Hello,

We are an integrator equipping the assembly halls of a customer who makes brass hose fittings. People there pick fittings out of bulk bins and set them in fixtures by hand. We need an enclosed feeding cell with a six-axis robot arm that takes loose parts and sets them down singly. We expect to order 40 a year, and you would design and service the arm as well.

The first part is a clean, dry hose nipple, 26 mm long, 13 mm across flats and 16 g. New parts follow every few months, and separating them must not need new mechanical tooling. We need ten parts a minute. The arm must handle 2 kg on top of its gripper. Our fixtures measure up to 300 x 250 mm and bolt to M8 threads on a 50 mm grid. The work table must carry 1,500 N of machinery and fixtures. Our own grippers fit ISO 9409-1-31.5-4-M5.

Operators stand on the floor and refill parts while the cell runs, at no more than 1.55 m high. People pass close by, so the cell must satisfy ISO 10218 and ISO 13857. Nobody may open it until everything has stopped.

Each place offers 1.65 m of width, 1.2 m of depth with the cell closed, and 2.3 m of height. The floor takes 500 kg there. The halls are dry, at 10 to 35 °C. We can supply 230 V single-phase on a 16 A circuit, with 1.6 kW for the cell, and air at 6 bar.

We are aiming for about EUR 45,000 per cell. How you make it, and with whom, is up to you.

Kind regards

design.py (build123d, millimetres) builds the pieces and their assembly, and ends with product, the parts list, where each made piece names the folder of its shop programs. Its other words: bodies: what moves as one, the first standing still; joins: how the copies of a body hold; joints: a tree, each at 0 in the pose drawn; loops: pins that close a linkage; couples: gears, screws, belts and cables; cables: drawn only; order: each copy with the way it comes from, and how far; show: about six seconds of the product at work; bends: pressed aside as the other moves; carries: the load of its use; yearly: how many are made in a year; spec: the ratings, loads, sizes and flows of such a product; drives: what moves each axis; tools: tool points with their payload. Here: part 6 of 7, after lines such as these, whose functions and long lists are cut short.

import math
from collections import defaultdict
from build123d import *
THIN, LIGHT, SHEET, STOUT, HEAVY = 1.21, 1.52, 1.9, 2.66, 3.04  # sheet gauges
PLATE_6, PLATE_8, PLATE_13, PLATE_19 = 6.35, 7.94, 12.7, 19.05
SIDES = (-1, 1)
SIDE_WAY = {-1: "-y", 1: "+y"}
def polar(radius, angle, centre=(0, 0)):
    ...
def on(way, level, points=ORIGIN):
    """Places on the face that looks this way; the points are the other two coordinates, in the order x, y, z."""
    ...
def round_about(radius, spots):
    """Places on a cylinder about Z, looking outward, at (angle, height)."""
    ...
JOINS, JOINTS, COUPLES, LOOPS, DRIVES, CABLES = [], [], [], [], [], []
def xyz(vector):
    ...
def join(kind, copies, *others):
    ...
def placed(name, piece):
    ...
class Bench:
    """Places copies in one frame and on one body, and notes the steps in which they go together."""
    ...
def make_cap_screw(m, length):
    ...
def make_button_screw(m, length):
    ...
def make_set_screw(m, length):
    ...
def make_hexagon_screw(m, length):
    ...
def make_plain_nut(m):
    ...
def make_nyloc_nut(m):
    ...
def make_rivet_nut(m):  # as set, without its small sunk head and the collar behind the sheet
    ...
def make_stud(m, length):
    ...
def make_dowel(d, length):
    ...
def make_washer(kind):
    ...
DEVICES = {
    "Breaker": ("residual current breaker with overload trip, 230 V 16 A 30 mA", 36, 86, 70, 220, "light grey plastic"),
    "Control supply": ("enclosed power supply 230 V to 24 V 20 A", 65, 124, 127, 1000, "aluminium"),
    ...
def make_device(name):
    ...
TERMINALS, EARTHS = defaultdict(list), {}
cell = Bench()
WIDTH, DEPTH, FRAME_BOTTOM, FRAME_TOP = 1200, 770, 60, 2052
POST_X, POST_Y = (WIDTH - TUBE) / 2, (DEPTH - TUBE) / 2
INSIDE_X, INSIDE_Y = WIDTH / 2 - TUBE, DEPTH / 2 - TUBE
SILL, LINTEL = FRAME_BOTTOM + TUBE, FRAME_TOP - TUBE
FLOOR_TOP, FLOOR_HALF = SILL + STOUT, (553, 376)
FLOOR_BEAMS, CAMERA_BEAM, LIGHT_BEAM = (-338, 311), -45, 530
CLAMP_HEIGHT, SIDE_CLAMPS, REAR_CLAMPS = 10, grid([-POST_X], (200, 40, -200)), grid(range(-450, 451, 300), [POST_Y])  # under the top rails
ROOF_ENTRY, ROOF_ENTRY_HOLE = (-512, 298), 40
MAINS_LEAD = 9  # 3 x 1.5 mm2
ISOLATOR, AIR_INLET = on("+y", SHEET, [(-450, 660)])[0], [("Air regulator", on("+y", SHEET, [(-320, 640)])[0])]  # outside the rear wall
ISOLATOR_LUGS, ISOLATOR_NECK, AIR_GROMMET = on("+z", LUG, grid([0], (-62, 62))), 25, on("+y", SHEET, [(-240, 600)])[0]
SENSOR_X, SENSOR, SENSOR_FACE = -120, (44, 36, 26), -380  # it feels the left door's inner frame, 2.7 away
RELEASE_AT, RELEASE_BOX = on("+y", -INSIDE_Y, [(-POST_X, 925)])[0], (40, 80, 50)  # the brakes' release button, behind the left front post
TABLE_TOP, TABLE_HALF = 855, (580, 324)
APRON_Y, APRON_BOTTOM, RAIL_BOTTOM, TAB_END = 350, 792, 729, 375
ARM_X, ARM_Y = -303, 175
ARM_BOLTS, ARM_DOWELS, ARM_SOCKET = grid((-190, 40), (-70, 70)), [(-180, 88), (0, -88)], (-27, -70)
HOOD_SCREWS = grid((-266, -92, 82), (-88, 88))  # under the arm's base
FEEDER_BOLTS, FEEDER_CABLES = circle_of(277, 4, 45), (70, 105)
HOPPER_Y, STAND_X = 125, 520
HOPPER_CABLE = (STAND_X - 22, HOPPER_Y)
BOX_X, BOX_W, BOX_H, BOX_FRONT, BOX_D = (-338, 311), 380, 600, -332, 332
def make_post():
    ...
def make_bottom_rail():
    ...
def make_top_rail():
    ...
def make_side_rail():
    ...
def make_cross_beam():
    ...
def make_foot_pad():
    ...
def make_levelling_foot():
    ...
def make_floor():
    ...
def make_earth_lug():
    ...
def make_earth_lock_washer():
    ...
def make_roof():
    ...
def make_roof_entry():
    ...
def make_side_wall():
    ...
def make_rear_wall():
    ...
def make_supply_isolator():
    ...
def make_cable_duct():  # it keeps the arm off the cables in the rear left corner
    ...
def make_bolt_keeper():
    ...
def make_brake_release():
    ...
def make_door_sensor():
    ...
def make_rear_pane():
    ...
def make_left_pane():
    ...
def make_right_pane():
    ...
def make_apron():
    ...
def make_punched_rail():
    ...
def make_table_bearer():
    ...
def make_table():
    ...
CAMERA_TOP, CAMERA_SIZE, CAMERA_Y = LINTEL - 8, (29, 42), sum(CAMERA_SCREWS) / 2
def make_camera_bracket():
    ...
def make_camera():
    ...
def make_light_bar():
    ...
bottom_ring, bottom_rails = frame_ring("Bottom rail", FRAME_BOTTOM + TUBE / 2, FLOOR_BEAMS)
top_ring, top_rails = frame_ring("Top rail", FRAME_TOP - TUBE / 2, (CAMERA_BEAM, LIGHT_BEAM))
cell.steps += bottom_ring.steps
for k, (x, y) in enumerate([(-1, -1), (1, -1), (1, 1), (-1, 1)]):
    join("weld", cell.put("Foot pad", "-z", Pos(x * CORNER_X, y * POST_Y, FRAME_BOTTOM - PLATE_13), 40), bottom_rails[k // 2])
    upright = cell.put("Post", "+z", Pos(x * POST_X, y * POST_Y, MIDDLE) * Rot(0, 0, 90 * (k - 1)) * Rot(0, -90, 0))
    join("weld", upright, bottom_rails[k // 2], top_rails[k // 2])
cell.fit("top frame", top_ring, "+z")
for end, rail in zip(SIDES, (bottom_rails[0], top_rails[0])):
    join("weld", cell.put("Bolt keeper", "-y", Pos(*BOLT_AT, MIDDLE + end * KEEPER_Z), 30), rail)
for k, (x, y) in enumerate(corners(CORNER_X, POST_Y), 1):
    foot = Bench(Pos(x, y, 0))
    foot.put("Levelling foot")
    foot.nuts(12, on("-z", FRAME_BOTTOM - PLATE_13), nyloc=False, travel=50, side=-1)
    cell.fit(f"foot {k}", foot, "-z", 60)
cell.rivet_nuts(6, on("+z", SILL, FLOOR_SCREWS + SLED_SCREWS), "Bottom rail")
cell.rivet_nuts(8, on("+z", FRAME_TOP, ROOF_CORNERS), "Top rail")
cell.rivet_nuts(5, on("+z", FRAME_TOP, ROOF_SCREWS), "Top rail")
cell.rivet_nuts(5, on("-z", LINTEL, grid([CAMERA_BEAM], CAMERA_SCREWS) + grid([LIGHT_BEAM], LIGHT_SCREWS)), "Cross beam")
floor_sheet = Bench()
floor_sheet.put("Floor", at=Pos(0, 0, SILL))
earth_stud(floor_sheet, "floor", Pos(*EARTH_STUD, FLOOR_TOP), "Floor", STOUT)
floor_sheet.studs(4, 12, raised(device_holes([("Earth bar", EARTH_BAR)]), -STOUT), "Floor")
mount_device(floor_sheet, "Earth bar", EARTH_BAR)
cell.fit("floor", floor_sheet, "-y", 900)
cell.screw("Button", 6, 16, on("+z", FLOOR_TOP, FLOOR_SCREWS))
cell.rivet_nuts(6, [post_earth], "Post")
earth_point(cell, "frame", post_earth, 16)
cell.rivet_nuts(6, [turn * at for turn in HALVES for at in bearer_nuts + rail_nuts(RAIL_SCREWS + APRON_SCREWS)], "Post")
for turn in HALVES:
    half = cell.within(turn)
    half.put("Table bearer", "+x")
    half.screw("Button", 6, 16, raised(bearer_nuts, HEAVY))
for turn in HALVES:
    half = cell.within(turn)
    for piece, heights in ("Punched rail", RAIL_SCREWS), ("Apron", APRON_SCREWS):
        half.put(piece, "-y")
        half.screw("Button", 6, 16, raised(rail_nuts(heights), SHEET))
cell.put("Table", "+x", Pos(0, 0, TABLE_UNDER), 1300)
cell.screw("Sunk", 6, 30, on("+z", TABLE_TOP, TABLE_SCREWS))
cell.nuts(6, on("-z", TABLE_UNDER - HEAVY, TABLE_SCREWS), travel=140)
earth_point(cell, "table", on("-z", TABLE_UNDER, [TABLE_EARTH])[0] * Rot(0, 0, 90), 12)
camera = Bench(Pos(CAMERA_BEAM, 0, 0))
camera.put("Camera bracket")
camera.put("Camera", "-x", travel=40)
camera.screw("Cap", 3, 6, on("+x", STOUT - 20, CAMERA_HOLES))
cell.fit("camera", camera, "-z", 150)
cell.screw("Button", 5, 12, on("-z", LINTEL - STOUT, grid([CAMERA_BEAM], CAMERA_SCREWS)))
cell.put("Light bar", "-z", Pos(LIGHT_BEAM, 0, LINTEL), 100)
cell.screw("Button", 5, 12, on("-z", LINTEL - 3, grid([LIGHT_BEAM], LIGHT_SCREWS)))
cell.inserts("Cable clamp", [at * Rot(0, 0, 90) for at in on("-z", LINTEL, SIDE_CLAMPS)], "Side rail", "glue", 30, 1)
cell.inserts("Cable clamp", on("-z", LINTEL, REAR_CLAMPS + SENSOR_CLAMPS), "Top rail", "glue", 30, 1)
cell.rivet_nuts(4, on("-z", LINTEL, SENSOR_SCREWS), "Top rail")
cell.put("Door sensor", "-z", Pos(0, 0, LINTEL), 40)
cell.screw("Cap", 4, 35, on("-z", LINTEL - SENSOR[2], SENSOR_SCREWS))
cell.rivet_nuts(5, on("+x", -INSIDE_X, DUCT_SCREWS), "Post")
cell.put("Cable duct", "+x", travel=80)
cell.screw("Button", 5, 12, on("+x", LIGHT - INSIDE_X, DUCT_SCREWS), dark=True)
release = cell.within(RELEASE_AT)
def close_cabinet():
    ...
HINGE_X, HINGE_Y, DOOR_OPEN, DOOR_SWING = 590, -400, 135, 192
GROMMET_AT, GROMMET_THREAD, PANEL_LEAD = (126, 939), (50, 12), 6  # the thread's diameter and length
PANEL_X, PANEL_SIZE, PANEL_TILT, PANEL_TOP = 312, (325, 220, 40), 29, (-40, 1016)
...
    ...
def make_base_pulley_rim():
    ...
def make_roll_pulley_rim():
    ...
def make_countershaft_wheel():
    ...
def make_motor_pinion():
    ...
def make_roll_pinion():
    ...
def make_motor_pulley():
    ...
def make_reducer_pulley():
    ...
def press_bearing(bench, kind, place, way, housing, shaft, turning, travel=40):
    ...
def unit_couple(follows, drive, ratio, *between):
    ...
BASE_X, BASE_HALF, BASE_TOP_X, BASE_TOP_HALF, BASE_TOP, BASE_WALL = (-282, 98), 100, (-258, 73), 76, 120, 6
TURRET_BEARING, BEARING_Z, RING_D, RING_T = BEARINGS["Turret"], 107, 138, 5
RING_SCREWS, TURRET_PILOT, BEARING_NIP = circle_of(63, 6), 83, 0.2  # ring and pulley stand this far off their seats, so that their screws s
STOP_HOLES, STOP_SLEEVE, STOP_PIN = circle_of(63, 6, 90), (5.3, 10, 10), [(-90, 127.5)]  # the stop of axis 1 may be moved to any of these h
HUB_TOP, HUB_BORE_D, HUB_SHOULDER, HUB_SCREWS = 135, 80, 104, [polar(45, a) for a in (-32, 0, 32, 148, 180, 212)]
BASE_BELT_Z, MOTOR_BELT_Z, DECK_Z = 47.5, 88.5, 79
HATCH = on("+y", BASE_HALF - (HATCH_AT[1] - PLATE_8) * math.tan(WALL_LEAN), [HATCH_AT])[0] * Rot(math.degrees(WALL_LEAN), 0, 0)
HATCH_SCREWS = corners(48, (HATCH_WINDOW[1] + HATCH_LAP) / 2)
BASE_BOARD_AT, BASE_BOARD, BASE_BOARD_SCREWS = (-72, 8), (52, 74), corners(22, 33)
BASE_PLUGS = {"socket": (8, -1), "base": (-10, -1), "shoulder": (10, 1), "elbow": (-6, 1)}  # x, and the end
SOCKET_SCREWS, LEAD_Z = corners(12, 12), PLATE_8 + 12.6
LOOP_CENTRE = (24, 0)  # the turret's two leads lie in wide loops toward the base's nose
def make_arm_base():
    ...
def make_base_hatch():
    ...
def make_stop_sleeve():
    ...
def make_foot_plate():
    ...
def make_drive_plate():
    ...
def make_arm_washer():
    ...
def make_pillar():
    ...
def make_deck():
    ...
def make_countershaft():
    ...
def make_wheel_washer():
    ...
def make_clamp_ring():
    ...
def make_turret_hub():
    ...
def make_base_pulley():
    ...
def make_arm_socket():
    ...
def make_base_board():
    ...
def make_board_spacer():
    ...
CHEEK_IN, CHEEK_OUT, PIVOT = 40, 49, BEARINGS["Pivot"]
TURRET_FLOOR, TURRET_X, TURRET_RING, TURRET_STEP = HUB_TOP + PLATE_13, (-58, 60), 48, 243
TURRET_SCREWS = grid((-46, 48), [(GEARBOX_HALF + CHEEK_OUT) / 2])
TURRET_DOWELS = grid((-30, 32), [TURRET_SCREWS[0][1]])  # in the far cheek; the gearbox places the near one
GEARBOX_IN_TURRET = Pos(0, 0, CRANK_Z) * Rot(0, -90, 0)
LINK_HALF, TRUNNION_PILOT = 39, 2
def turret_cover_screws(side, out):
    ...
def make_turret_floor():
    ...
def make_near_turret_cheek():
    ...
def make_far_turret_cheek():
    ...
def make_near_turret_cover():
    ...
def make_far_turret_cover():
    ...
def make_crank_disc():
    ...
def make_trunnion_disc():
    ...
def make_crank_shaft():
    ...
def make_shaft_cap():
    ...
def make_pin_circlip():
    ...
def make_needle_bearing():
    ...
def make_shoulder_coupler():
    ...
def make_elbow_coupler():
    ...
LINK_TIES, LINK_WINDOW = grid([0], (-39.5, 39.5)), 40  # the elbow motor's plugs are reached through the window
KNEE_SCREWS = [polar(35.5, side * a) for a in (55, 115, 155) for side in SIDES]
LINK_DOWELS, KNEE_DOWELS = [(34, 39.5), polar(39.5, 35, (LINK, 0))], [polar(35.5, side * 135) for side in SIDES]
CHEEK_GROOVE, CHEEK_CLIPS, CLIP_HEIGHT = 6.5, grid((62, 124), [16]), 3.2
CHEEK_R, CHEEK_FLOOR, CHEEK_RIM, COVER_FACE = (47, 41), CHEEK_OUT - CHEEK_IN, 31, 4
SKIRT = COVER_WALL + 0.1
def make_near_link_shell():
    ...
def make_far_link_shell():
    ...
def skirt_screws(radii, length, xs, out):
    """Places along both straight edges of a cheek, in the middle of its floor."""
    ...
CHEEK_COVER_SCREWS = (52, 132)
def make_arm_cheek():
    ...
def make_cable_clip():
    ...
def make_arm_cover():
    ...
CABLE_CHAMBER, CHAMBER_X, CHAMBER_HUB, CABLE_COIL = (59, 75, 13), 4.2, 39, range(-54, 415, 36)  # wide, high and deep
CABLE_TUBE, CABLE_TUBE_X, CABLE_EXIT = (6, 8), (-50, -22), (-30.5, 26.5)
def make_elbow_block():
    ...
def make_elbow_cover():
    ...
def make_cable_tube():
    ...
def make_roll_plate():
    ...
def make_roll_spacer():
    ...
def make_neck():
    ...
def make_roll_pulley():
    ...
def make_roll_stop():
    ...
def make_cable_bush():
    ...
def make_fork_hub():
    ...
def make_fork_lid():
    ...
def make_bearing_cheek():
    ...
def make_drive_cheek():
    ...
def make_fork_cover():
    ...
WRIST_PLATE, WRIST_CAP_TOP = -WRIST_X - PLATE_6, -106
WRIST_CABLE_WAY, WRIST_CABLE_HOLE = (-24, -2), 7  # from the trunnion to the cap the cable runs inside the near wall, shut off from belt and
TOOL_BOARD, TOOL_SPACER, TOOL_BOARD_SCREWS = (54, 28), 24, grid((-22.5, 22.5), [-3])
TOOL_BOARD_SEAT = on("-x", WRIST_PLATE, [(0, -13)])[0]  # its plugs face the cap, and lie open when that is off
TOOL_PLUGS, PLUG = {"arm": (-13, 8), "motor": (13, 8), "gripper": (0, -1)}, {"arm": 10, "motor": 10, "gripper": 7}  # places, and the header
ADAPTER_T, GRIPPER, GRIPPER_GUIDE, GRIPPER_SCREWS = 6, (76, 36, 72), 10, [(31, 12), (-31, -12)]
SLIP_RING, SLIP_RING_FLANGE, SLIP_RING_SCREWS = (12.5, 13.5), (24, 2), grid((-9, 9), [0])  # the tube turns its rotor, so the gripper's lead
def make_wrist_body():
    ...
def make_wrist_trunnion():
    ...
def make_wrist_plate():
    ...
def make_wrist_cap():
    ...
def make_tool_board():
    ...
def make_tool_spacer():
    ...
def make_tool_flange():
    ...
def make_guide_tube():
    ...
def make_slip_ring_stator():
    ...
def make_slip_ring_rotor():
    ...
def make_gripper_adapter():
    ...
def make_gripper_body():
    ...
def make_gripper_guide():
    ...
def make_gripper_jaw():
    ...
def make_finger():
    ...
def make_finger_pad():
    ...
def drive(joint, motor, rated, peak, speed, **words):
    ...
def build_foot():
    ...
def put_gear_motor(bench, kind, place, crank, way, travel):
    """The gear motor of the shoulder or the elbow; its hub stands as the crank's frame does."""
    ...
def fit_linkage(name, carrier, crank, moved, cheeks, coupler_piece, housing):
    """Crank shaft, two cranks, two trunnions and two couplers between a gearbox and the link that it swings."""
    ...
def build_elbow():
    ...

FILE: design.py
def build_upper_arm():
    link = Bench(LINK_FRAME, "upper arm")
    knee, shells = Pos(LINK, 0, 0), {1: link.put("Far link shell")}
    crank = link.at(CHEEK_FRAME * Rot(0, CHEEK_ANGLE - FOREARM_ANGLE, 0), "elbow crank")
    motor, hub = put_gear_motor(link, "Elbow", knee, crank, "-y", 80)
    join("press", link.dowel(4, 10, on("-y", 5, LINK_DOWELS)), shells[1])
    shells[-1] = link.put("Near link shell", "-y", travel=50)
    link.screw("Cap", 4, 30, on("-y", 19 - LINK_HALF, LINK_TIES))
    for side in SIDES:
        link.screw("Sunk", 5, 16, [knee * at for at in on(SIDE_WAY[side], side * CHEEK_IN, GEARBOX_SCREWS)])
    cheeks, trays = {}, {side: link.at(CHEEK_FRAME * flank(side, CHEEK_IN)) for side in SIDES}
    for side, cheek in trays.items():
        join("press", cheek.dowel(4, 10, on("+z", -5, KNEE_DOWELS)), shells[side])
        cheeks[side] = cheek.put("Arm cheek", "+z", travel=40)
        cheek.screw("Sunk", 4, 16, on("+z", CHEEK_FLOOR, KNEE_SCREWS))
    join("glue", trays[-1].each("Cable clip", on("-z", CHEEK_GROOVE, CHEEK_CLIPS), 20), cheeks[-1])
    link.at(CHEEK_FRAME).fit("elbow", build_elbow(), "+x")
    elbow = link.at(FOREARM_FRAME, "elbow")
    fit_linkage("elbow", link, crank, elbow, cheeks, "Elbow coupler", dict.fromkeys(SIDES, "Elbow block-1"))
    for cheek in trays.values():
        cheek.put("Arm cover", "+z", travel=50)
        cheek.screw("Button", 3, 8, skirt_screws(CHEEK_R, CHEEK, CHEEK_COVER_SCREWS, SKIRT), dark=True)
    elbow.joint("elbow", "upper arm", "elbow", "+y", range=RANGES["elbow"])
    unit_couple("elbow rotor", "elbow crank", 40, motor[1], hub)
    drive("elbow", motor, 28, 45, 180, brake=True)
    return link, shells


def build_arm():
    base = Bench(BASE_FRAME)
    turret = base.at(body="turret")
    base.put("Arm base")
    press_bearing(base, "Turret", Pos(0, 0, BEARING_Z), "+z", None, None, "turret")  # a slide fit; both rings are clamped
    turret.put("Turret hub", "+z", travel=40)
    base.put("Clamp ring", "+z", Pos(0, 0, BASE_TOP - RING_T), 40)
    base.screw("Sunk", 4, 10, on("+z", BASE_TOP, RING_SCREWS), dark=True)
    base.each("Stop sleeve", on("+z", BASE_TOP, STOP_HOLES[:1]), 20)
    base.screw("Button", 5, 25, on("+z", BASE_TOP + STOP_SLEEVE[2], STOP_HOLES[:1]), dark=True)
    turret.each("Stop sleeve", round_about(HUB_SHOULDER / 2, STOP_PIN), 20)
    turret.screw("Cap", 5, 20, round_about(HUB_SHOULDER / 2 + STOP_SLEEVE[2], STOP_PIN), dark=True)
    pulley = Bench(BASE_FRAME, "turret")
    join("press", pulley.put("Base pulley"), pulley.put("Base pulley rim", "-z", Pos(0, 0, BASE_BELT_Z), 40))
    base.fit("base pulley", pulley, "-z", 120)
    fork, cheeks = Bench(BASE_FRAME, "turret"), {}
    crank = base.at(BASE_FRAME * Pos(0, 0, CRANK_Z) * Rot(0, -LINK_ANGLE, 0), "shoulder crank")
    cheeks[1] = fork.put("Far turret cheek")
    motor, hub = put_gear_motor(fork, "Shoulder", GEARBOX_IN_TURRET, crank, "-y", 80)
    cheeks[-1] = fork.put("Near turret cheek", "-y", travel=30)
    for side in SIDES:
        fork.screw("Sunk", 5, 25, [GEARBOX_IN_TURRET * at for at in on(SIDE_WAY[side], side * CHEEK_OUT, GEARBOX_SCREWS)])
    join("press", fork.dowel(5, 20, on("-z", TURRET_FLOOR + 10, TURRET_DOWELS)), cheeks[1])
    fork.put("Turret floor", "-z", Pos(0, 0, HUB_TOP), 160)
    fork.screw("Cap", 6, 18, on("-z", HUB_TOP + 6.5, [(x, side * y) for x, y in TURRET_SCREWS for side in SIDES]))
    base.fit("turret", fork, "+z", 160)
    turret.screw("Cap", 5, 50, on("+z", TURRET_FLOOR, HUB_SCREWS))
    link, shells = build_upper_arm()
    base.fit("upper arm", link, "+z")
    link = base.at(LINK_FRAME, "upper arm")
    fit_linkage("shoulder", turret, crank, link, cheeks, "Shoulder coupler", shells)
    for side, piece in zip(SIDES, ("Near turret cover", "Far turret cover")):
        turret.put(piece, SIDE_WAY[side], travel=80)
        turret.screw("Button", 3, 8, turret_cover_screws(side, SKIRT), dark=True)
    # The two dowels stand in the casting and reach through the foot plate into the table. Belt and plugs are put on, and the belt is gauged, through the hatch
    join("press", base.dowel(6, 24, on("-z", PLATE_8 + 9, ARM_DOWELS)), "Arm base-1")
    base.fit("foot", build_foot(), "-z", 130)
    base.screw("Button", 6, 16, on("-z", 0, HOOD_SCREWS))
    hatch = base.within(HATCH)
    hatch.put("Base hatch", "+z", travel=30)
    hatch.screw("Button", 4, 8, on("+z", LIGHT, HATCH_SCREWS), dark=True)
    turret.joint("base", "cabinet", "turret", "+z", (0, 0, BEARING_Z + 4), range=RANGES["base"])
    link.joint("shoulder", "turret", "upper arm", "+y", range=RANGES["shoulder"])
    unit_couple("shoulder rotor", "shoulder crank", 50, motor[1], hub)
    drive("shoulder", motor, 68, 90, 120, brake=True)
    return base


def install_arm():
    cell.fit("arm", build_arm(), "-x", path=[[0, 0, 40], [-900, 0, 0]])
    cell.at(BASE_FRAME).each("Arm washer", on("-z", -PLATE_19, ARM_BOLTS), 200)
    cell.at(BASE_FRAME).screw("Cap", 8, 30, on("-z", -PLATE_19 - 1.6, ARM_BOLTS), travel=200)


# ---------------------------------------------------------------- the cell, in its order of assembly
# The screws of arm, feeder and hopper that join metal to metal and have no nyloc nut go in with medium threadlocker.
# None comes near plastics, for it cracks polycarbonate: the screws of tunnel and bounce cover have a dry nylon patch.
# On polycarbonate each M4 has a large washer or a bead under it and is tightened to 0.8 N m, which presses the sheet with 12.5 MPa.
install_arm()
install_feeder()
install_controls()
close_cabinet()
cover_hopper()
hang_door(1, "left door")
hang_door(-1, "right door")


def from_the_cabinet_out(body="cabinet"):
    return [step for joint in JOINTS if joint["on"] == body for step in (joint, *from_the_cabinet_out(joint["moves"]))]


# ---------------------------------------------------------------- cables and hoses
def cable(d, *stations, finish="black rubber"):
    """A cable from station to station, bent round each at a little over three diameters."""
    points = [Vector(p) for _, p in stations]
    runs = [b - a for a, b in zip(points, points[1:])]
    ways = [run.normalized() for run in runs]
    half_turns = [0, *[math.radians(u.get_angle(v)) / 2 for u, v in zip(ways, ways[1:])], 0]
    wanted = [3.4 * d * math.tan(turn) for turn in half_turns]
    room = [min(1, 0.98 * run.length / (a + b + 0.001)) for run, a, b in zip(runs, wanted, wanted[1:])]
    through = [[stations[0][0], xyz(points[0]), xyz(ways[0])]]
    for k, (u, v) in enumerate(zip(ways, ways[1:]), 1):
        back = wanted[k] * min(room[k - 1], room[k])
        through += [[stations[k][0], xyz(points[k] + way * reach), xyz(way)] for way, reach in ((u, -back), (v, back))]
    CABLES.append({"d": d, "finish": finish, "through": [*through, [stations[-1][0], xyz(points[-1]), xyz(ways[-1])]]})


def terminal(name, end, way, level, copy=0):
    """From a terminal at the lower (-1) or upper (1) end of a device, straight out to a level over its plate."""
    _, wide, high, deep, _, _ = DEVICES[name]
    spot = wide * ((way + 0.5) / min(int(wide // 9), 8) - 0.5), end * (high / 2 - 7)
    return [TERMINALS[name][copy].via(*spot, z) for z in (deep - 14, level)]


def wire(d, level, source, load):
    cable(d, *terminal(*source[:3], level, *source[3:]), *terminal(*load[:3], level, *load[3:])[::-1])


def from_lug(name, reach=55, level=None):
    """From an earth lug, along its sheet and, if a level is given, away from it."""
    lug = EARTHS[name]
    return [lug.via(0, -20, 3.7), lug.via(0, -reach, 3.7)] + ([lug.via(0, -reach, level)] if level else [])


def earth_wire(name, level, source, *between, off=None):
    cable(4, *terminal(*source[:3], level, *source[3:]), *between, *from_lug(name, level=level if off is None else off)[::-1], finish="green plastic")


def out_of_box(name, end, way, gland, seat, lane, copy=0):
    """From a terminal in one of the two boxes, through a seat of a rear cable entry, to a lane behind the boxes."""
    box = Bench(Pos(BOX_X[name in dict(BOX_LAYOUTS[1])], BOX_FRONT, FLOOR_TOP))
    level, (u, v), (x, z) = 185 + 12 * seat + 6 * gland, ENTRY_SEATS[seat], BOX_CABLES[gland]
    return [*terminal(name, end, way, level, copy), box.via(x + u, PLATE_BACK - STOUT - level, z - v), box.via(x + u, BOX_D + lane, z - v)]


def into_controller(gland, seat, lane, reach):
    x, z = polar(11, 60 * seat, CONTROLLER_CABLES[gland])
    return [controller.via(x, y, z) for y in (lane - CONTROLLER_FRONT, reach)]


def up_the_corner(x, y, height):
    """From under the table up the rear left corner, behind the duct."""
    return [cell.via(x, y, z) for z in (RAIL_BOTTOM - 60, height)]


def into_feeder(seat, height):
    return [feeder.via(*polar(12, 72 * seat, FEEDER_CABLES), z) for z in (-110, height)]

def wire_cabinet():
    rear, top = cell.within(Pos(0, DEPTH / 2, 0)), LINTEL - CLAMP_HEIGHT
    isolator = lambda side, reach: [rear.within(ISOLATOR).via(side * 5, 0, z) for z in (6, -reach)]
    through_wall = lambda side, out, inside: [rear.within(AIR_GROMMET).via(side * 6, 0, z) for z in (out, -inside)]
    cable(MAINS_LEAD, *isolator(-1, 83), cell.via(-575, 302, ISOLATOR.position.Z - 40), cell.via(-575, 302, LINTEL - 70), *[cell.via(*ROOF_ENTRY, z) for z in (LINTEL - 10, FRAME_TOP + 20)])
    cable(MAINS_LEAD, *isolator(1, 120), *out_of_box("Breaker", 1, 0, 0, 0, 150)[::-1])
    cable(8, *terminal("Air regulator", -1, 0, 150), finish="black plastic")
    wire(8, 135, ("Breaker", -1, 0), ("Terminal strip", 1, 0))
    wire(8, 150, ("Terminal strip", 1, 1), ("Fuse block", -1, 7))
    wire(6, 140, ("Fuse block", -1, 2), ("Control supply", 1, 0))
    wire(7, 125, ("Fuse block", 1, 2), ("Contactor", 1, 2))
    wire(7, 125, ("Contactor", -1, 0), ("Contactor", -1, 0, 1))
    wire(6, 125, ("Contactor", 1, 0, 1), ("Fuse block", 1, 5))
    wire(6, 135, ("Control supply", -1, 5), ("Signal strip", 1, 3))
    wire(4, 165, ("Signal strip", 1, 7), ("Safety relay", -1, 4))
    for k in range(2):
        wire(4, 135 + 10 * k, ("Safety relay", 1, k), ("Contactor", 1, 4, k))
    wire(4, 120, ("Vision computer", 1, 7), ("Network switch", 1, 0))
    wire(4, 120, ("Vision computer", -1, 3), ("Hopper controller", 1, 4))
    cable(6, *out_of_box("Fuse block", 1, 7, 1, 0, 50), *out_of_box("Hopper controller", 1, 0, 0, 0, 50)[::-1])
    cable(5, *out_of_box("Signal strip", 1, 0, 1, 1, 65), *out_of_box("Vision computer", 1, 0, 0, 1, 65)[::-1])
    cable(4, *out_of_box("Contactor", -1, 4, 0, 1, 200, 1), *through_wall(-1, 80, 60)[::-1], *terminal("Air regulator", -1, 4, 80)[::-1])
    cable(6, *terminal("Air regulator", 1, 4, 90), *through_wall(1, 90, 70), *into_feeder(3, 70), feeder.via(60, 40, 70), feeder.via(66, -60, 70), *terminal("Striker valve", -1, 1, 51)[::-1], finish="black plastic")
    cable(6, *out_of_box("Network switch", 1, 1, 1, 0, 302), *up_the_corner(-563, 302, top), cell.via(-POST_X, 250, top), cell.via(-POST_X, CAMERA_Y, top),
          cell.via(CAMERA_BEAM - 20 - CAMERA_SIZE[0], CAMERA_Y, CAMERA_TOP - 12))
    cable(5, *out_of_box("Vision computer", 1, 6, 1, 1, 325), *up_the_corner(-563, 314, top), cell.via(-500, POST_Y, top), cell.via(LIGHT_BEAM - 40, POST_Y, top),
          *[cell.via(LIGHT_BEAM, y, LINTEL - 30) for y in (325, 295)])
    cable(5, *out_of_box("Signal strip", 1, 5, 0, 2, 293), *up_the_corner(-568, 293, top), cell.via(10 - POST_X, 240, top), cell.via(10 - POST_X, -120, top), cell.via(-POST_X, -160, top),
          cell.via(-POST_X, -300, top), cell.via(-500, -POST_Y, top), cell.via(SENSOR_X - SENSOR[0] / 2, -POST_Y, top))
    cable(6, *out_of_box("Hopper controller", -1, 6, 1, 2, HOPPER_Y), *[cell.via(*HOPPER_CABLE, z) for z in (RAIL_BOTTOM - 40, VIBRATOR_SEAT + 24)], hopper.via(VIBRATOR_X[0] + 10, 0, VIBRATOR_SEAT + 24))


def wire_earth():
    bar = lambda end, way, level=60: terminal("Earth bar", end, way, level)
    cable(4, *out_of_box("Terminal strip", -1, 0, 0, 3, 80), *bar(-1, 0)[::-1], finish="green plastic")
    cable(4, *out_of_box("Earth bar", 1, 0, 0, 2, 80, 1), *bar(-1, 7)[::-1], finish="green plastic")
    earth_wire("Power plate", 70, ("Terminal strip", 1, 7))
    earth_wire("Vision plate", 120, ("Earth bar", -1, 0, 1))
    earth_wire("power box door", 200, ("Terminal strip", -1, 1), off=60)
    earth_wire("vision box door", 200, ("Earth bar", -1, 1, 1), off=60)
    for way, name in enumerate(("frame", "floor", "left wall", "table", "rear wall", "right wall")):
        earth_wire(name, 40 + 4 * way, ("Earth bar", 1, way), off=30)
    earth_wire("roof", 70, ("Earth bar", 1, 6), *up_the_corner(-575, 314, LINTEL - 50), cell.via(-530, 312, LINTEL - 10), off=30)
    x, y = HOPPER_CABLE[0], HOPPER_CABLE[1] + 5.2
    earth_wire("hopper", 76, ("Earth bar", 1, 7), *[cell.via(x, y, z) for z in (RAIL_BOTTOM - 60, STAND_TOP + 12)], hopper.via(545, 0, STAND_TOP + 12), hopper.via(628, 0, STAND_TOP + 12),
               hopper.via(645, 6, 1056), off=0)
    cable(4, *from_lug("cradle", 75), hopper.via(790, -66, 1190), *from_lug("trough", 90)[::-1], finish="green plastic")


def wire_doors():
    left, right = [Bench(Pos(-hand * HINGE_X, HINGE_Y, 0) * Rot(0, 0, -hand * DOOR_OPEN), name) for hand, name in ((1, "left door"), (-1, "right door"))]
    past_post = lambda hand, z, lane: [cell.via(-hand * (INSIDE_X - 14), y, z) for y in (HINGE_Y - 25, lane)]
    high, low, back = RAIL_BOTTOM - 11, DOOR_EARTH[1] + 18, left.within(PANEL_BACK)
    gx, gz = GROMMET_AT
    cable(PANEL_LEAD, back.via(-PANEL_SIZE[0] / 2, -96, 14), left.via(gx, -99, gz), left.via(gx, 38, gz), left.via(80, 30, high), *past_post(1, high, 130),
          *into_controller(0, 2, 130, 320), *terminal("Robot computer", -1, 2, 144)[::-1])
    down = [left.via(LOCK_X, SWITCH_Y[0] + 12, z) for z in (SWITCH_Z[0] - 30, low)]
    cable(6, *down, left.via(500, 26, low), left.via(440, -4, low), left.via(130, -4, low), left.via(76, 26, low), *past_post(1, low, 40),
          *out_of_box("Safety relay", -1, 1, 0, 4, 40)[::-1])
    cable(6, *[right.via(x, DOOR_LEAD_Y, DOOR_LEAD_Z) for x in (40 - DOOR_SOCKET[0], -120)], right.via(-70, 28, high), *past_post(-1, high, 180), *out_of_box("Signal strip", -1, 7, 1, 2, 180)[::-1])
    for hand, door in (1, left), (-1, right):
        earth_wire(door.body, 90, ("Earth bar", -1, 3 - hand), *past_post(hand, DOOR_EARTH[1] + 55, 60)[::-1], off=40)


def wire_controller():
    behind = lambda spot, depth, reach: [controller.via(spot[0], y, spot[1]) for y in (depth, reach)]
    mx, mz = MAIN_SWITCH_AT
    cable(7, *out_of_box("Fuse block", 1, 0, 1, 3, 145), *behind(MAINS_GLAND, 145 - CONTROLLER_FRONT, 110), controller.via(mx - 50, 72, mz), *behind((mx - 6, mz), 72, 46))
    cable(6, *behind((mx + 4, mz - 5), 46, 68), controller.via(-10, 68, 150), *terminal("Drive supply", -1, 0, 80)[::-1])
    cable(6, *behind((mx + 4, mz + 5), 46, 80), *behind(OUTLET_AT, 24, 80)[::-1])
    earth_wire("controller", 70, ("Drive supply", 1, 0))
    earth_wire("hood", 100, ("Drive supply", -1, 1), off=30)  # it is long enough to lay the hood aside
    wire(7, 110, ("Drive supply", -1, 3), ("Drive contactor", 1, 0))
    wire(7, 110, ("Drive contactor", -1, 1), ("Drive contactor", -1, 1, 1))
    wire(5, 100, ("Drive contactor", 1, 4, 1), ("Brake chopper", 1, 2))
    cable(4, *out_of_box("Signal strip", 1, 2, 0, 6, 170), *into_controller(1, 2, 170, 300), *terminal("Drive contactor", 1, 3, 126)[::-1])
    for x, seat, pole in (-594, 3, ("Drive contactor", 1, 4, 134)), (-589, 4, ("Drive contactor", 1, 3, 142, 1)):
        down_the_post = [cell.via(x, -330, z) for z in (RELEASE_AT.position.Z - RELEASE_BOX[1] / 2, RAIL_BOTTOM - 40)]
        cable(3, *down_the_post, cell.via(x, 220, RAIL_BOTTOM - 140), *into_controller(1, seat, 220, 300), *terminal(*pole)[::-1])
    wire(4, 100, ("Drive contactor", -1, 4), ("Drive contactor", -1, 4, 1))
    cable(6, *out_of_box("Safety relay", 1, 3, 1, 4, 137), *into_controller(0, 1, 137, 340), *terminal("Robot computer", -1, 4, 136)[::-1])
    cable(5, *out_of_box("Signal strip", 1, 1, 1, 5, 112), *into_controller(0, 0, 112, 350), *terminal("Robot computer", 1, 5, 126)[::-1])
    cable(5, *out_of_box("Safety relay", 1, 4, 1, 6, 160), *into_controller(1, 1, 160, 300), *terminal("Drive contactor", -1, 3, 120, 1)[::-1])
    cable(6, *out_of_box("Network switch", -1, 0, 0, 3, 120), *into_controller(0, 3, 120, 330), *terminal("Robot computer", 1, 2, 140)[::-1])
    for k, (spot, depth) in enumerate([(LAMP_AT, 26), (STOP_AT, 44), (PORTS_AT[0], 22), (PORTS_AT[1], 22), ((FAN_AT[0] - 27, FAN_AT[1] - 18), SHEET + 25)]):
        cable(3, *behind(spot, depth, 60), *terminal("Robot computer", -1 if k < 4 else 1, k % 2, 118 + 4 * k)[::-1])
    up_to_the_arm = lambda u, v: [cell.via(ARM_X + ARM_SOCKET[0] + u, ARM_Y + ARM_SOCKET[1] + v, z) for z in (RAIL_BOTTOM - 10, TABLE_TOP - 7)]
    cable(9, *terminal("Drive contactor", 1, 2, 112, 1), *into_controller(1, 0, 192, 320)[::-1], *up_to_the_arm(-4.5, 0))
    cable(4, *terminal("Robot computer", -1, 5, 128), *into_controller(1, 5, 208, 320)[::-1], *up_to_the_arm(4, 3))
    cable(5, *out_of_box("Signal strip", 1, 4, 1, 7, 70), *up_to_the_arm(4, -3))


def wire_feeder():
    cable(7, *out_of_box("Contactor", 1, 2, 0, 5, 95, 1), *into_feeder(0, 170), *terminal("Disc driver", 1, 4, 150)[::-1])
    cable(5, *out_of_box("Safety relay", 1, 2, 1, 8, 87), *into_feeder(4, 160), *terminal("Disc driver", 1, 3, 135)[::-1])
    cable(5, *out_of_box("Signal strip", 1, 6, 0, 7, 104), *into_feeder(1, 105), *terminal("Feeder module", -1, 7, 86)[::-1])
    cable(6, *out_of_box("Network switch", -1, 1, 1, 3, 95), *into_feeder(2, 115), *terminal("Feeder module", -1, 0, 96)[::-1])
    wire(5, 125, ("Feeder module", -1, 1), ("Disc driver", 1, 2))
    cable(6, *terminal("Disc driver", -1, 1, 125), feeder.via(78, 0, PEDESTAL_TOP + 26))
    cable(4, *terminal("Feeder module", 1, 1, 200), feeder.via(-90, 60, 230), feeder.via(-90, 60, RING_TOP - LIGHT_T))
    cable(3, *terminal("Feeder module", 1, 0, 70), feeder.via(-70, -60, 89), *terminal("Striker valve", -1, 0, 70)[::-1])
    earth_wire("feeder", 130, ("Disc driver", 1, 1))
    for way, (angle, z) in enumerate(FEEDER_SOCKETS, 3):
        inward = [feeder.via(*polar(SHROUD_R + THIN - depth, angle), z) for depth in (16, 36)]
        round_the_wall = [feeder.via(*polar(220, a), PLATE_19 + 130 + 6 * way) for a in (-10, 30, 70)]
        cable(3, *inward, *round_the_wall, *terminal("Feeder module", -1, way, 130 + 6 * way)[::-1])
    for way, z in enumerate((9, 38)):
        cable(4, *terminal("Striker valve", 1, way, 120), striker.via(0, -50, STRIKER_SHELF + z), striker.via(0, -18, STRIKER_SHELF + z), finish="black plastic")


def wire_arm():
    base, turret, link, cheek = Bench(BASE_FRAME), Bench(BASE_FRAME, "turret"), Bench(LINK_FRAME, "upper arm"), Bench(CHEEK_FRAME, "upper arm")
    elbow, fork, wrist = Bench(FOREARM_FRAME, "elbow"), Bench(FOREARM_FRAME, "forearm"), Bench(WRIST_FRAME, "wrist")
    lane, groove = MOTOR_SOCKETS["Elbow"][1].position.X, CLIP_HEIGHT - CHEEK_IN - CHEEK_GROOVE
    tool_plug = lambda name, reach: [wrist.within(TOOL_BOARD_SEAT).via(*TOOL_PLUGS[name], TOOL_SPACER + 1.6 + z) for z in (PLUG[name], reach)]
    motor = lambda kind, k, reach, start=0: [STATORS[kind].within(MOTOR_SOCKETS[kind][k]).via(0, 0, z) for z in (start, reach)]
    about_y = lambda bench, r, angle, y: bench.via(polar(r, angle)[0], y, polar(r, angle)[1])

    def plug(name, reach):
        """From a header of the base board, straight through the 11 mm of its plug and on to the first bend."""
        x, end = BASE_PLUGS[name]
        return [base.via(BASE_BOARD_AT[0] + x, BASE_BOARD_AT[1] + end * (BASE_BOARD[1] / 2 + y), LEAD_Z) for y in (0, reach)]

    def service_loop(r, last):
        """It winds on the shoulder motor's brake, or opens out over the foot plate, as axis 1 turns."""
        return [turret.via(*polar(r, angle, LOOP_CENTRE), LEAD_Z) for angle in range(40, last - 1, -45)]

    inlet = plug("socket", BASE_BOARD_AT[1] - BASE_BOARD[1] / 2 - ARM_SOCKET[1])
    cable(8, *inlet, base.via(ARM_SOCKET[0] - 12, ARM_SOCKET[1], LEAD_Z))
    cable(5, *plug("base", 38), *motor("Base", 0, 29)[::-1])
    cable(5, *plug("shoulder", 29), base.via(LOOP_CENTRE[0], 62, LEAD_Z), *service_loop(46, -95), *motor("Shoulder", 0, 22)[::-1])
    # This one slides in the turret, and its loop gives the 70 mm that the shoulder takes
    rise = [turret.via(-35.5, 0, z) for z in (LEAD_Z, CRANK_Z + 38)]
    cable(6, *plug("elbow", 34), base.via(LOOP_CENTRE[0], 74, LEAD_Z), *service_loop(58, -140), *rise, *motor("Elbow", 0, 38, MOTOR_PLUG[2])[::-1])
    # The next is drawn through link and cheek with bare crimp contacts, so it is changed without parting the link
    inside = [link.via(x, lane, z) for x, z in ((-37, -29), (6, -29), (24, -35.8), (125, -35.8))]
    knee = [about_y(cheek, 37, angle, y) for angle, y in ((-50, -20), (-29, -32), (-8, groove))]
    along = [cheek.via(x, groove, CHEEK_CLIPS[0][1]) for x in (37, CHEEK - 35)] + [cheek.via(CHEEK - 31, groove, -1)]
    coil = [elbow.via(CHAMBER_X + polar(27.8, angle)[0], -36.4 if angle < 240 else CABLE_EXIT[0], polar(34, angle)[1]) for angle in CABLE_COIL]  # it steps under its own start
    angled = [STATORS["Roll"].within(MOTOR_SOCKETS["Roll"][0]).via(x, 0, MOTOR_PLUG[2] / 2) for x in (17, MOTOR_PLUG[0] / 2)]
    cable(5, *motor("Elbow", 1, 27, MOTOR_PLUG[2]), *inside, *knee, *along, *coil, *[elbow.via(x, *CABLE_EXIT) for x in (-10, CABLE_TUBE_X[0] - 8)], *angled)
    cable(5, *motor("Roll", 1, 30), fork.via(62, 0, 0), *motor("Wrist", 0, 14)[::-1])
    in_the_wall = [wrist.via(x, *WRIST_CABLE_WAY) for x in (7, WRIST_PLATE - 6)]
    cable(5, *motor("Wrist", 1, 36), fork.via(FOREARM, -60, 0), *in_the_wall, wrist.via(-54, -13, 6.5), wrist.via(-94, -24, 12), *tool_plug("arm", 35)[::-1])
    cable(4, *tool_plug("motor", 33.4), *motor("Flange", 0, 14)[::-1])
    cable(3, *tool_plug("gripper", 20), wrist.via(-79, 12, 6), wrist.via(-57, 3, 6), *[wrist.via(WRIST_PLATE - SLIP_RING[1] - x, 0, 0) for x in (4.5, 0)])
    cable(3, *[wrist.at(body="flange").via(x, 0, 0) for x in (WRIST_PLATE + 9, FLANGE + ADAPTER_T + 6)])


wire_cabinet()
wire_earth()
wire_doors()
wire_controller()
wire_feeder()
wire_arm()


# Taught positions: base, shoulder, elbow, roll, wrist, flange
OVER_THE_PART, AT_THE_PART, OVER_THE_TABLE, AT_THE_TABLE = [
    dict(zip(RANGES, angles)) for angles in ((-40.1, 22.1, -24.3, 0, 26.2, -45), (-40.1, 26.7, -14.5, 0, 11.8, -45), (-88, 28, -24, 0, 20, 20), (-90, 58, 8, 40, -25, 60))
]

if __name__ == "__main__":
    assembly = Compound(children=[
        *placed("Bottom rail", make_bottom_rail()),  # Bottom rail
        *placed("Side rail", make_side_rail()),  # Side rail
        *placed("Cross beam", make_cross_beam()),  # Cross beam
        *placed("Top rail", make_top_rail()),  # Top rail
        *placed("Foot pad", make_foot_pad()),  # Foot pad
        *placed("Post", make_post()),  # Post
        *placed("Bolt keeper", make_bolt_keeper()),  # Bolt keeper
        *placed("Levelling foot", make_levelling_foot()),  # Levelling foot
        *placed("Floor", make_floor()),  # Floor
        *placed("Earth lock washer", make_earth_lock_washer()),  # Earth lock washer
        *placed("Earth lug", make_earth_lug()),  # Earth lug
        *placed("Earth bar", make_device("Earth bar")),  # Earth bar
        *placed("Table bearer", make_table_bearer()),  # Table bearer
        *placed("Punched rail", make_punched_rail()),  # Punched rail
        *placed("Apron", make_apron()),  # Apron
        *placed("Table", make_table()),  # Table
        *placed("Camera bracket", make_camera_bracket()),  # Camera bracket
        *placed("Camera", make_camera()),  # Camera
        *placed("Light bar", make_light_bar()),  # Light bar
        *placed("Cable clamp", make_cable_clamp()),  # Cable clamp
        *placed("Door sensor", make_door_sensor()),  # Door sensor
        *placed("Cable duct", make_cable_duct()),  # Cable duct
        *placed("Brake release", make_brake_release()),  # Brake release
        *placed("Controller side", make_controller_side()),  # Controller side
        *placed("Controller tray", make_controller_tray()),  # Controller tray
        *placed("Drive supply", make_device("Drive supply")),  # Drive supply
        *placed("Robot computer", make_device("Robot computer")),  # Robot computer
        *placed("Drive contactor", make_device("Drive contactor")),  # Drive contactor
        *placed("Brake chopper", make_device("Brake chopper")),  # Brake chopper
        *placed("Tie rod", make_tie_rod()),  # Tie rod
        *placed("Stop button", make_stop_button()),  # Stop button
        *placed("Switch nut", make_switch_nut()),  # Switch nut
        *placed("Main switch", make_main_switch()),  # Main switch
        *placed("Power lamp", make_power_lamp()),  # Power lamp
        *placed("Service outlet", make_service_outlet()),  # Service outlet
        *placed("Data port", make_data_port()),  # Data port
        *placed("Controller grommet", make_controller_grommet()),  # Controller grommet
        *placed("Mains gland", make_mains_gland()),  # Mains gland
        *placed("Gland nut", make_gland_nut()),  # Gland nut
        *placed("Fan", make_fan()),  # Fan
        *placed("Controller hood", make_controller_hood()),  # Controller hood
        *placed("Bow handle", make_bow_handle()),  # Bow handle
        *placed("Controller sled", make_controller_sled()),  # Controller sled
        *placed("Feeder base", make_feeder_base()),  # Feeder base
        *placed("Motor pedestal", make_motor_pedestal()),  # Motor pedestal
        *placed("Disc motor stator", make_disc_motor_stator()),  # Disc motor stator
        *placed("Disc motor rotor", make_disc_motor_rotor()),  # Disc motor rotor
        *placed("Feeder column", make_feeder_column()),  # Feeder column
        *placed("Drive flange", make_drive_flange()),  # Drive flange
        *placed("Disc driver", make_device("Disc driver")),  # Disc driver
        *placed("Striker valve", make_device("Striker valve")),  # Striker valve
        *placed("Feeder module", make_device("Feeder module")),  # Feeder module
        *placed("Backlight", make_backlight()),  # Backlight
        *placed("Light leg", make_light_leg()),  # Light leg
        *placed("Striker bracket", make_striker_bracket()),  # Striker bracket
        *placed("Striker cylinder", make_striker_cylinder()),  # Striker cylinder
        *placed("Striker rod", make_striker_rod()),  # Striker rod
        *placed("Striker head", make_striker_head()),  # Striker head
        *placed("Support ring", make_support_ring()),  # Support ring
        *placed("Slide plate", make_slide_plate()),  # Slide plate
        *placed("Light window", make_light_window()),  # Light window
        *placed("Wall ring", make_wall_ring()),  # Wall ring
        *placed("Disc backing", make_disc_backing()),  # Disc backing
        *placed("Disc", make_disc()),  # Disc
        *placed("Clamp flange", make_clamp_flange()),  # Clamp flange
        *placed("Hub plug", make_hub_plug()),  # Hub plug
        *placed("Shroud", make_shroud()),  # Shroud
        *placed("Service panel", make_service_panel()),  # Service panel
        *placed("Feeder socket", make_feeder_socket()),  # Feeder socket
        *placed("Socket nut", make_socket_nut()),  # Socket nut
        *placed("Bounce guard", make_bounce_guard()),  # Bounce guard
        *placed("Diverter post", make_diverter_post()),  # Diverter post
        *placed("Diverter", make_diverter()),  # Diverter
        *placed("Drop ramp", make_drop_ramp()),  # Drop ramp
        *placed("Workpiece", make_workpiece()),  # Workpiece
        *placed("Cover post", make_cover_post()),  # Cover post
        *placed("Bounce cover", make_bounce_cover()),  # Bounce cover
        *placed("Stand foot", make_stand_foot()),  # Stand foot
        *placed("Stand column", make_stand_column()),  # Stand column
        *placed("Cradle", make_cradle()),  # Cradle
        *placed("Buffer foot", make_buffer_foot()),  # Buffer foot
        *placed("Buffer rubber", make_buffer_rubber()),  # Buffer rubber
        *placed("Buffer cap", make_buffer_cap()),  # Buffer cap
        *placed("Vibrator base", make_vibrator_base()),  # Vibrator base
        *placed("Vibrator top", make_vibrator_top()),  # Vibrator top
        *placed("Trough", make_trough()),  # Trough
        *placed("Trough end", make_trough_end()),  # Trough end
        *placed("Arm base", make_arm_base()),  # Arm base
        *placed("Turret outer ring", make_outer_ring("Turret")),  # Turret outer ring
        *placed("Turret inner ring", make_inner_ring("Turret")),  # Turret inner ring
        *placed("Turret hub", make_turret_hub()),  # Turret hub
        *placed("Clamp ring", make_clamp_ring()),  # Clamp ring
        *placed("Stop sleeve", make_stop_sleeve()),  # Stop sleeve
        *placed("Base pulley", make_base_pulley()),  # Base pulley
        *placed("Base pulley rim", make_base_pulley_rim()),  # Base pulley rim
        *placed("Far turret cheek", make_far_turret_cheek()),  # Far turret cheek
        *placed("Shoulder stator", make_stator("Shoulder")),  # Shoulder stator
        *placed("Shoulder rotor", make_rotor("Shoulder")),  # Shoulder rotor
        *placed("Shoulder encoder", make_encoder("Shoulder")),  # Shoulder encoder
        *placed("Shoulder brake", make_brake("Shoulder")),  # Shoulder brake
        *placed("Shoulder gearbox hub", make_gearbox_hub()),  # Shoulder gearbox hub
        *placed("Shoulder gearbox", make_gearbox_case()),  # Shoulder gearbox
        *placed("Near turret cheek", make_near_turret_cheek()),  # Near turret cheek
        *placed("Turret floor", make_turret_floor()),  # Turret floor
        *placed("Far link shell", make_far_link_shell()),  # Far link shell
        *placed("Elbow stator", make_stator("Elbow")),  # Elbow stator
        *placed("Elbow rotor", make_rotor("Elbow")),  # Elbow rotor
        *placed("Elbow encoder", make_encoder("Elbow")),  # Elbow encoder
        *placed("Elbow brake", make_brake("Elbow")),  # Elbow brake
        *placed("Elbow gearbox hub", make_gearbox_hub()),  # Elbow gearbox hub
        *placed("Elbow gearbox", make_gearbox_case()),  # Elbow gearbox
        *placed("Near link shell", make_near_link_shell()),  # Near link shell
        *placed("Arm cheek", make_arm_cheek()),  # Arm cheek
        *placed("Cable clip", make_cable_clip()),  # Cable clip
        *placed("Elbow block", make_elbow_block()),  # Elbow block
        *placed("Cable tube", make_cable_tube()),  # Cable tube
        *placed("Pivot outer ring", make_outer_ring("Pivot")),  # Pivot outer ring
        *placed("Pivot inner ring", make_inner_ring("Pivot")),  # Pivot inner ring
        *placed("Neck", make_neck()),  # Neck
        *placed("Fork hub", make_fork_hub()),  # Fork hub
        *placed("Drive cheek", make_drive_cheek()),  # Drive cheek
        *placed("Wrist stator", make_stator("Wrist")),  # Wrist stator
        *placed("Wrist rotor", make_rotor("Wrist")),  # Wrist rotor
        *placed("Wrist encoder", make_encoder("Wrist")),  # Wrist encoder
        *placed("Wrist brake", make_brake("Wrist")),  # Wrist brake
        *placed("Motor pulley", make_motor_pulley()),  # Motor pulley
        *placed("Wrist reducer housing", make_reducer_housing()),  # Wrist reducer housing
        *placed("Wrist reducer output", make_reducer_output()),  # Wrist reducer output
        *placed("Wrist reducer input", make_reducer_input(WRIST_INPUT)),  # Wrist reducer input
        *placed("Reducer pulley", make_reducer_pulley()),  # Reducer pulley
        *placed("Wrist belt", make_wrist_belt()),  # Wrist belt
        *placed("Fork lid", make_fork_lid()),  # Fork lid
        *placed("Wrist body", make_wrist_body()),  # Wrist body
        *placed("Wrist trunnion", make_wrist_trunnion()),  # Wrist trunnion
        *placed("Cable bush", make_cable_bush()),  # Cable bush
        *placed("Trunnion outer ring", make_outer_ring("Trunnion")),  # Trunnion outer ring
        *placed("Trunnion inner ring", make_inner_ring("Trunnion")),  # Trunnion inner ring
        *placed("Bearing cheek", make_bearing_cheek()),  # Bearing cheek
        *placed("Flange reducer housing", make_reducer_housing()),  # Flange reducer housing
        *placed("Flange reducer output", make_reducer_output()),  # Flange reducer output
        *placed("Flange reducer input", make_reducer_input(FLANGE_INPUT)),  # Flange reducer input
        *placed("Wrist plate", make_wrist_plate()),  # Wrist plate

        *placed("Flange stator", make_stator("Flange")),  # Flange stator
        *placed("Flange rotor", make_rotor("Flange")),  # Flange rotor
        *placed("Flange encoder", make_encoder("Flange")),  # Flange encoder
        *placed("Flange brake", make_brake("Flange")),  # Flange brake
        *placed("Flange belt", make_flange_belt()),  # Flange belt
        *placed("Slip ring stator", make_slip_ring_stator()),  # Slip ring stator
        *placed("Slip ring rotor", make_slip_ring_rotor()),  # Slip ring rotor
        *placed("Tool spacer", make_tool_spacer()),  # Tool spacer
        *placed("Tool board", make_tool_board()),  # Tool board
        *placed("Tool flange", make_tool_flange()),  # Tool flange
        *placed("Guide tube", make_guide_tube()),  # Guide tube
        *placed("Gripper adapter", make_gripper_adapter()),  # Gripper adapter
        *placed("Gripper guide", make_gripper_guide()),  # Gripper guide
        *placed("Gripper jaw", make_gripper_jaw()),  # Gripper jaw
        *placed("Gripper body", make_gripper_body()),  # Gripper body
        *placed("Finger", make_finger()),  # Finger
        *placed("Finger pad", make_finger_pad()),  # Finger pad
        *placed("Wrist cap", make_wrist_cap()),  # Wrist cap
        *placed("Fork cover", make_fork_cover()),  # Fork cover
        *placed("Roll pulley", make_roll_pulley()),  # Roll pulley
        *placed("Roll pulley rim", make_roll_pulley_rim()),  # Roll pulley rim
        *placed("Roll stop", make_roll_stop()),  # Roll stop
        *placed("Roll plate", make_roll_plate()),  # Roll plate
        *placed("Roll stator", make_stator("Roll")),  # Roll stator
        *placed("Roll rotor", make_rotor("Roll")),  # Roll rotor
        *placed("Roll encoder", make_encoder("Roll")),  # Roll encoder
        *placed("Roll brake", make_brake("Roll")),  # Roll brake
        *placed("Roll gearhead shaft", make_roll_gearhead_shaft()),  # Roll gearhead shaft
        *placed("Roll gearhead", make_roll_gearhead()),  # Roll gearhead
        *placed("Roll pinion", make_roll_pinion()),  # Roll pinion
        *placed("Roll spacer", make_roll_spacer()),  # Roll spacer
        *placed("Roll belt", make_roll_belt()),  # Roll belt
        *placed("Elbow cover", make_elbow_cover()),  # Elbow cover
        *placed("Crank shaft", make_crank_shaft()),  # Crank shaft
        *placed("Key 6x20", make_square_key(6, 20)),  # Key 6x20
        *placed("Key 6x40", make_key(6, 40)),  # Key 6x40
        *placed("Crank disc", make_crank_disc()),  # Crank disc
        *placed("Shaft cap", make_shaft_cap()),  # Shaft cap
        *placed("Trunnion disc", make_trunnion_disc()),  # Trunnion disc
        *placed("Elbow coupler", make_elbow_coupler()),  # Elbow coupler
        *placed("Needle bearing", make_needle_bearing()),  # Needle bearing
        *placed("Pin circlip", make_pin_circlip()),  # Pin circlip
        *placed("Arm cover", make_arm_cover()),  # Arm cover
        *placed("Shoulder coupler", make_shoulder_coupler()),  # Shoulder coupler
        *placed("Near turret cover", make_near_turret_cover()),  # Near turret cover
        *placed("Far turret cover", make_far_turret_cover()),  # Far turret cover
        *placed("Foot plate", make_foot_plate()),  # Foot plate
        *placed("Arm socket", make_arm_socket()),  # Arm socket
        *placed("Board spacer", make_board_spacer()),  # Board spacer
        *placed("Base board", make_base_board()),  # Base board
        *placed("Drive plate", make_drive_plate()),  # Drive plate
        *placed("Pillar", make_pillar()),  # Pillar
        *placed("Countershaft outer ring", make_outer_ring("Countershaft")),  # Countershaft outer ring
        *placed("Countershaft inner ring", make_inner_ring("Countershaft")),  # Countershaft inner ring
        *placed("Countershaft", make_countershaft()),  # Countershaft
        *placed("Key 4x22", make_key(4, 22)),  # Key 4x22
        *placed("Base pinion", make_base_pinion()),  # Base pinion
        *placed("Base belt", make_base_belt()),  # Base belt
        *placed("Deck", make_deck()),  # Deck
        *placed("Base stator", make_stator("Base")),  # Base stator
        *placed("Base rotor", make_rotor("Base")),  # Base rotor
        *placed("Base encoder", make_encoder("Base")),  # Base encoder
        *placed("Base brake", make_brake("Base")),  # Base brake
        *placed("Motor pinion", make_motor_pinion()),  # Motor pinion
        *placed("Key 4x14", make_key(4, 14)),  # Key 4x14
        *placed("Countershaft wheel", make_countershaft_wheel()),  # Countershaft wheel
        *placed("Wheel washer", make_wheel_washer()),  # Wheel washer
        *placed("Motor belt", make_motor_belt()),  # Motor belt
        *placed("Base hatch", make_base_hatch()),  # Base hatch
        *placed("Arm washer", make_arm_washer()),  # Arm washer
        *placed("Lead bush", make_lead_bush()),  # Lead bush
        *placed("Box shell", make_box_shell()),  # Box shell
        *placed("Plate standoff", make_plate_standoff()),  # Plate standoff
        *placed("Box bottom", make_box_bottom()),  # Box bottom
        *placed("Box frame", make_box_frame()),  # Box frame
        *placed("Box top", make_box_top()),  # Box top
        *placed("Box grommet", make_box_grommet()),  # Box grommet
        *placed("Power plate", make_power_plate()),  # Power plate
        *placed("Breaker", make_device("Breaker")),  # Breaker
        *placed("Fuse block", make_device("Fuse block")),  # Fuse block
        *placed("Contactor", make_device("Contactor")),  # Contactor
        *placed("Safety relay", make_device("Safety relay")),  # Safety relay
        *placed("Control supply", make_device("Control supply")),  # Control supply
        *placed("Terminal strip", make_device("Terminal strip")),  # Terminal strip
        *placed("Signal strip", make_device("Signal strip")),  # Signal strip
        *placed("Thrust washer", make_thrust_washer()),  # Thrust washer
        *placed("Box door", make_box_door()),  # Box door
        *placed("Box door liner", make_box_door_liner()),  # Box door liner
        *placed("Box gasket", make_box_gasket()),  # Box gasket
        *placed("Lock housing", make_lock_housing()),  # Lock housing
        *placed("Lock insert", make_lock_insert()),  # Lock insert
        *placed("Lock nut", make_lock_nut()),  # Lock nut
        *placed("Lock tongue", make_lock_tongue()),  # Lock tongue
        *placed("Vision plate", make_vision_plate()),  # Vision plate
        *placed("Vision computer", make_device("Vision computer")),  # Vision computer
        *placed("Network switch", make_device("Network switch")),  # Network switch
        *placed("Hopper controller", make_device("Hopper controller")),  # Hopper controller
        *placed("Side wall", make_side_wall()),  # Side wall
        *placed("Right pane", make_right_pane()),  # Right pane
        *placed("Left pane", make_left_pane()),  # Left pane
        *placed("Rear wall", make_rear_wall()),  # Rear wall
        *placed("Supply isolator", make_supply_isolator()),  # Supply isolator
        *placed("Air regulator", make_device("Air regulator")),  # Air regulator
        *placed("Rear pane", make_rear_pane()),  # Rear pane
        *placed("Roof", make_roof()),  # Roof
        *placed("Roof entry", make_roof_entry()),  # Roof entry
        *placed("Hopper housing", make_hopper_housing()),  # Hopper housing
        *placed("Housing shelf", make_housing_shelf()),  # Housing shelf
        *placed("Housing floor", make_housing_floor()),  # Housing floor
        *placed("Housing top", make_housing_top()),  # Housing top
        *placed("Tunnel side", make_tunnel_side()),  # Tunnel side
        *placed("Tunnel lid", make_tunnel_lid()),  # Tunnel lid
        *placed("Funnel side", make_funnel_side()),  # Funnel side
        *placed("Funnel end", make_funnel_end()),  # Funnel end
        *placed("Left door skin", make_left_door_skin()),  # Left door skin
        *placed("Door stile", make_door_stile()),  # Door stile
        *placed("Door rail", make_door_rail()),  # Door rail
        *placed("Inner upright", make_inner_upright()),  # Inner upright
        *placed("Inner rail", make_inner_rail()),  # Inner rail
        *placed("Door bar", make_door_bar()),  # Door bar
        *placed("Lap strip", make_lap_strip()),  # Lap strip
        *placed("Door bolt case", make_door_bolt_case()),  # Door bolt case
        *placed("Door bolt", make_door_bolt()),  # Door bolt
        *placed("Hinge barrel", make_hinge_barrel()),  # Hinge barrel
        *placed("Hinge leaf", make_hinge_leaf()),  # Hinge leaf
        *placed("Window trim", make_window_trim()),  # Window trim
        *placed("Door pane", make_door_pane()),  # Door pane
        *placed("Glazing bead", make_glazing_bead()),  # Glazing bead
        *placed("Door grommet", make_door_grommet()),  # Door grommet
        *placed("Door grommet nut", make_door_grommet_nut()),  # Door grommet nut
        *placed("Panel holder", make_panel_holder()),  # Panel holder
        *placed("Touch panel", make_touch_panel()),  # Touch panel
        *placed("Panel stop button", make_panel_stop_button()),  # Panel stop button
        *placed("Switch bracket", make_switch_bracket()),  # Switch bracket
        *placed("Bracket rib", make_bracket_rib()),  # Bracket rib
        *placed("Safety switch", make_safety_switch()),  # Safety switch
        *placed("Guard bolt", make_guard_bolt()),  # Guard bolt
        *placed("Door magnet", make_door_magnet()),  # Door magnet
        *placed("Right door skin", make_right_door_skin()),  # Right door skin
        *placed("Backing plate", make_backing_plate()),  # Backing plate
        *placed("Door socket", make_door_socket()),  # Door socket
        *placed("Actuator plate", make_actuator_plate()),  # Actuator plate
        *placed("Switch actuator", make_switch_actuator()),  # Switch actuator
        *placed("Release plug", make_release_plug()),  # Release plug
        *placed("Button screw M3x6", make_button_screw(3, 6)),  # Button screw M3x6
        *placed("Button screw M3x8", make_button_screw(3, 8)),  # Button screw M3x8
        *placed("Button screw M3x8 black", make_button_screw(3, 8)),  # Button screw M3x8 black
        *placed("Button screw M3x10", make_button_screw(3, 10)),  # Button screw M3x10
        *placed("Button screw M4x8", make_button_screw(4, 8)),  # Button screw M4x8
        *placed("Button screw M4x8 black", make_button_screw(4, 8)),  # Button screw M4x8 black
        *placed("Button screw M4x10", make_button_screw(4, 10)),  # Button screw M4x10
        *placed("Button screw M4x14 black", make_button_screw(4, 14)),  # Button screw M4x14 black
        *placed("Button screw M4x25", make_button_screw(4, 25)),  # Button screw M4x25
        *placed("Button screw M4x35 black", make_button_screw(4, 35)),  # Button screw M4x35 black
        *placed("Button screw M4x45", make_button_screw(4, 45)),  # Button screw M4x45
        *placed("Button screw M5x8", make_button_screw(5, 8)),  # Button screw M5x8
        *placed("Button screw M5x12", make_button_screw(5, 12)),  # Button screw M5x12
        *placed("Button screw M5x12 black", make_button_screw(5, 12)),  # Button screw M5x12 black
        *placed("Button screw M5x25 black", make_button_screw(5, 25)),  # Button screw M5x25 black
        *placed("Button screw M6x10", make_button_screw(6, 10)),  # Button screw M6x10
        *placed("Button screw M6x12", make_button_screw(6, 12)),  # Button screw M6x12
        *placed("Button screw M6x12 black", make_button_screw(6, 12)),  # Button screw M6x12 black
        *placed("Button screw M6x16", make_button_screw(6, 16)),  # Button screw M6x16
        *placed("Cap screw M3x6", make_cap_screw(3, 6)),  # Cap screw M3x6
        *placed("Cap screw M3x8", make_cap_screw(3, 8)),  # Cap screw M3x8
        *placed("Cap screw M3x10", make_cap_screw(3, 10)),  # Cap screw M3x10
        *placed("Cap screw M3x12", make_cap_screw(3, 12)),  # Cap screw M3x12
        *placed("Cap screw M3x14", make_cap_screw(3, 14)),  # Cap screw M3x14
        *placed("Cap screw M3x16", make_cap_screw(3, 16)),  # Cap screw M3x16
        *placed("Cap screw M3x30", make_cap_screw(3, 30)),  # Cap screw M3x30
        *placed("Cap screw M4x10", make_cap_screw(4, 10)),  # Cap screw M4x10
        *placed("Cap screw M4x12", make_cap_screw(4, 12)),  # Cap screw M4x12
        *placed("Cap screw M4x14", make_cap_screw(4, 14)),  # Cap screw M4x14
        *placed("Cap screw M4x16", make_cap_screw(4, 16)),  # Cap screw M4x16
        *placed("Cap screw M4x25", make_cap_screw(4, 25)),  # Cap screw M4x25
        *placed("Cap screw M4x30", make_cap_screw(4, 30)),  # Cap screw M4x30
        *placed("Cap screw M4x35", make_cap_screw(4, 35)),  # Cap screw M4x35
        *placed("Cap screw M4x70", make_cap_screw(4, 70)),  # Cap screw M4x70
        *placed("Cap screw M5x12", make_cap_screw(5, 12)),  # Cap screw M5x12
        *placed("Cap screw M5x14", make_cap_screw(5, 14)),  # Cap screw M5x14
        *placed("Cap screw M5x16", make_cap_screw(5, 16)),  # Cap screw M5x16
        *placed("Cap screw M5x20 black", make_cap_screw(5, 20)),  # Cap screw M5x20 black
        *placed("Cap screw M5x35", make_cap_screw(5, 35)),  # Cap screw M5x35
        *placed("Cap screw M5x50", make_cap_screw(5, 50)),  # Cap screw M5x50
        *placed("Cap screw M6x12", make_cap_screw(6, 12)),  # Cap screw M6x12
        *placed("Cap screw M6x16", make_cap_screw(6, 16)),  # Cap screw M6x16
        *placed("Cap screw M6x18", make_cap_screw(6, 18)),  # Cap screw M6x18
        *placed("Cap screw M6x20", make_cap_screw(6, 20)),  # Cap screw M6x20
        *placed("Cap screw M6x22", make_cap_screw(6, 22)),  # Cap screw M6x22
        *placed("Cap screw M6x25", make_cap_screw(6, 25)),  # Cap screw M6x25
        *placed("Cap screw M8x30", make_cap_screw(8, 30)),  # Cap screw M8x30
        *placed("Cap screw M8x35", make_cap_screw(8, 35)),  # Cap screw M8x35
        *placed("Dowel 4x10", make_dowel(4, 10)),  # Dowel 4x10
        *placed("Dowel 5x10", make_dowel(5, 10)),  # Dowel 5x10
        *placed("Dowel 5x20", make_dowel(5, 20)),  # Dowel 5x20
        *placed("Dowel 6x24", make_dowel(6, 24)),  # Dowel 6x24
        *placed("Hexagon screw M6x16", make_hexagon_screw(6, 16)),  # Hexagon screw M6x16
        *placed("Hexagon screw M8x16", make_hexagon_screw(8, 16)),  # Hexagon screw M8x16
        *placed("Hexagon screw M8x30", make_hexagon_screw(8, 30)),  # Hexagon screw M8x30
        *placed("Nyloc nut M4", make_nyloc_nut(4)),  # Nyloc nut M4
        *placed("Nyloc nut M4 black", make_nyloc_nut(4)),  # Nyloc nut M4 black
        *placed("Nyloc nut M6", make_nyloc_nut(6)),  # Nyloc nut M6
        *placed("Pane washer", make_washer("Pane washer")),  # Pane washer
        *placed("Pane washer black", make_washer("Pane washer")),  # Pane washer black
        *placed("Plain nut M6", make_plain_nut(6)),  # Plain nut M6
        *placed("Plain nut M12", make_plain_nut(12)),  # Plain nut M12
        *placed("Rivet nut M4", make_rivet_nut(4)),  # Rivet nut M4
        *placed("Rivet nut M5", make_rivet_nut(5)),  # Rivet nut M5
        *placed("Rivet nut M6", make_rivet_nut(6)),  # Rivet nut M6
        *placed("Rivet nut M8", make_rivet_nut(8)),  # Rivet nut M8
        *placed("Set screw M3x4", make_set_screw(3, 4)),  # Set screw M3x4
        *placed("Slot washer", make_washer("Slot washer")),  # Slot washer
        *placed("Stud M4x12", make_stud(4, 12)),  # Stud M4x12
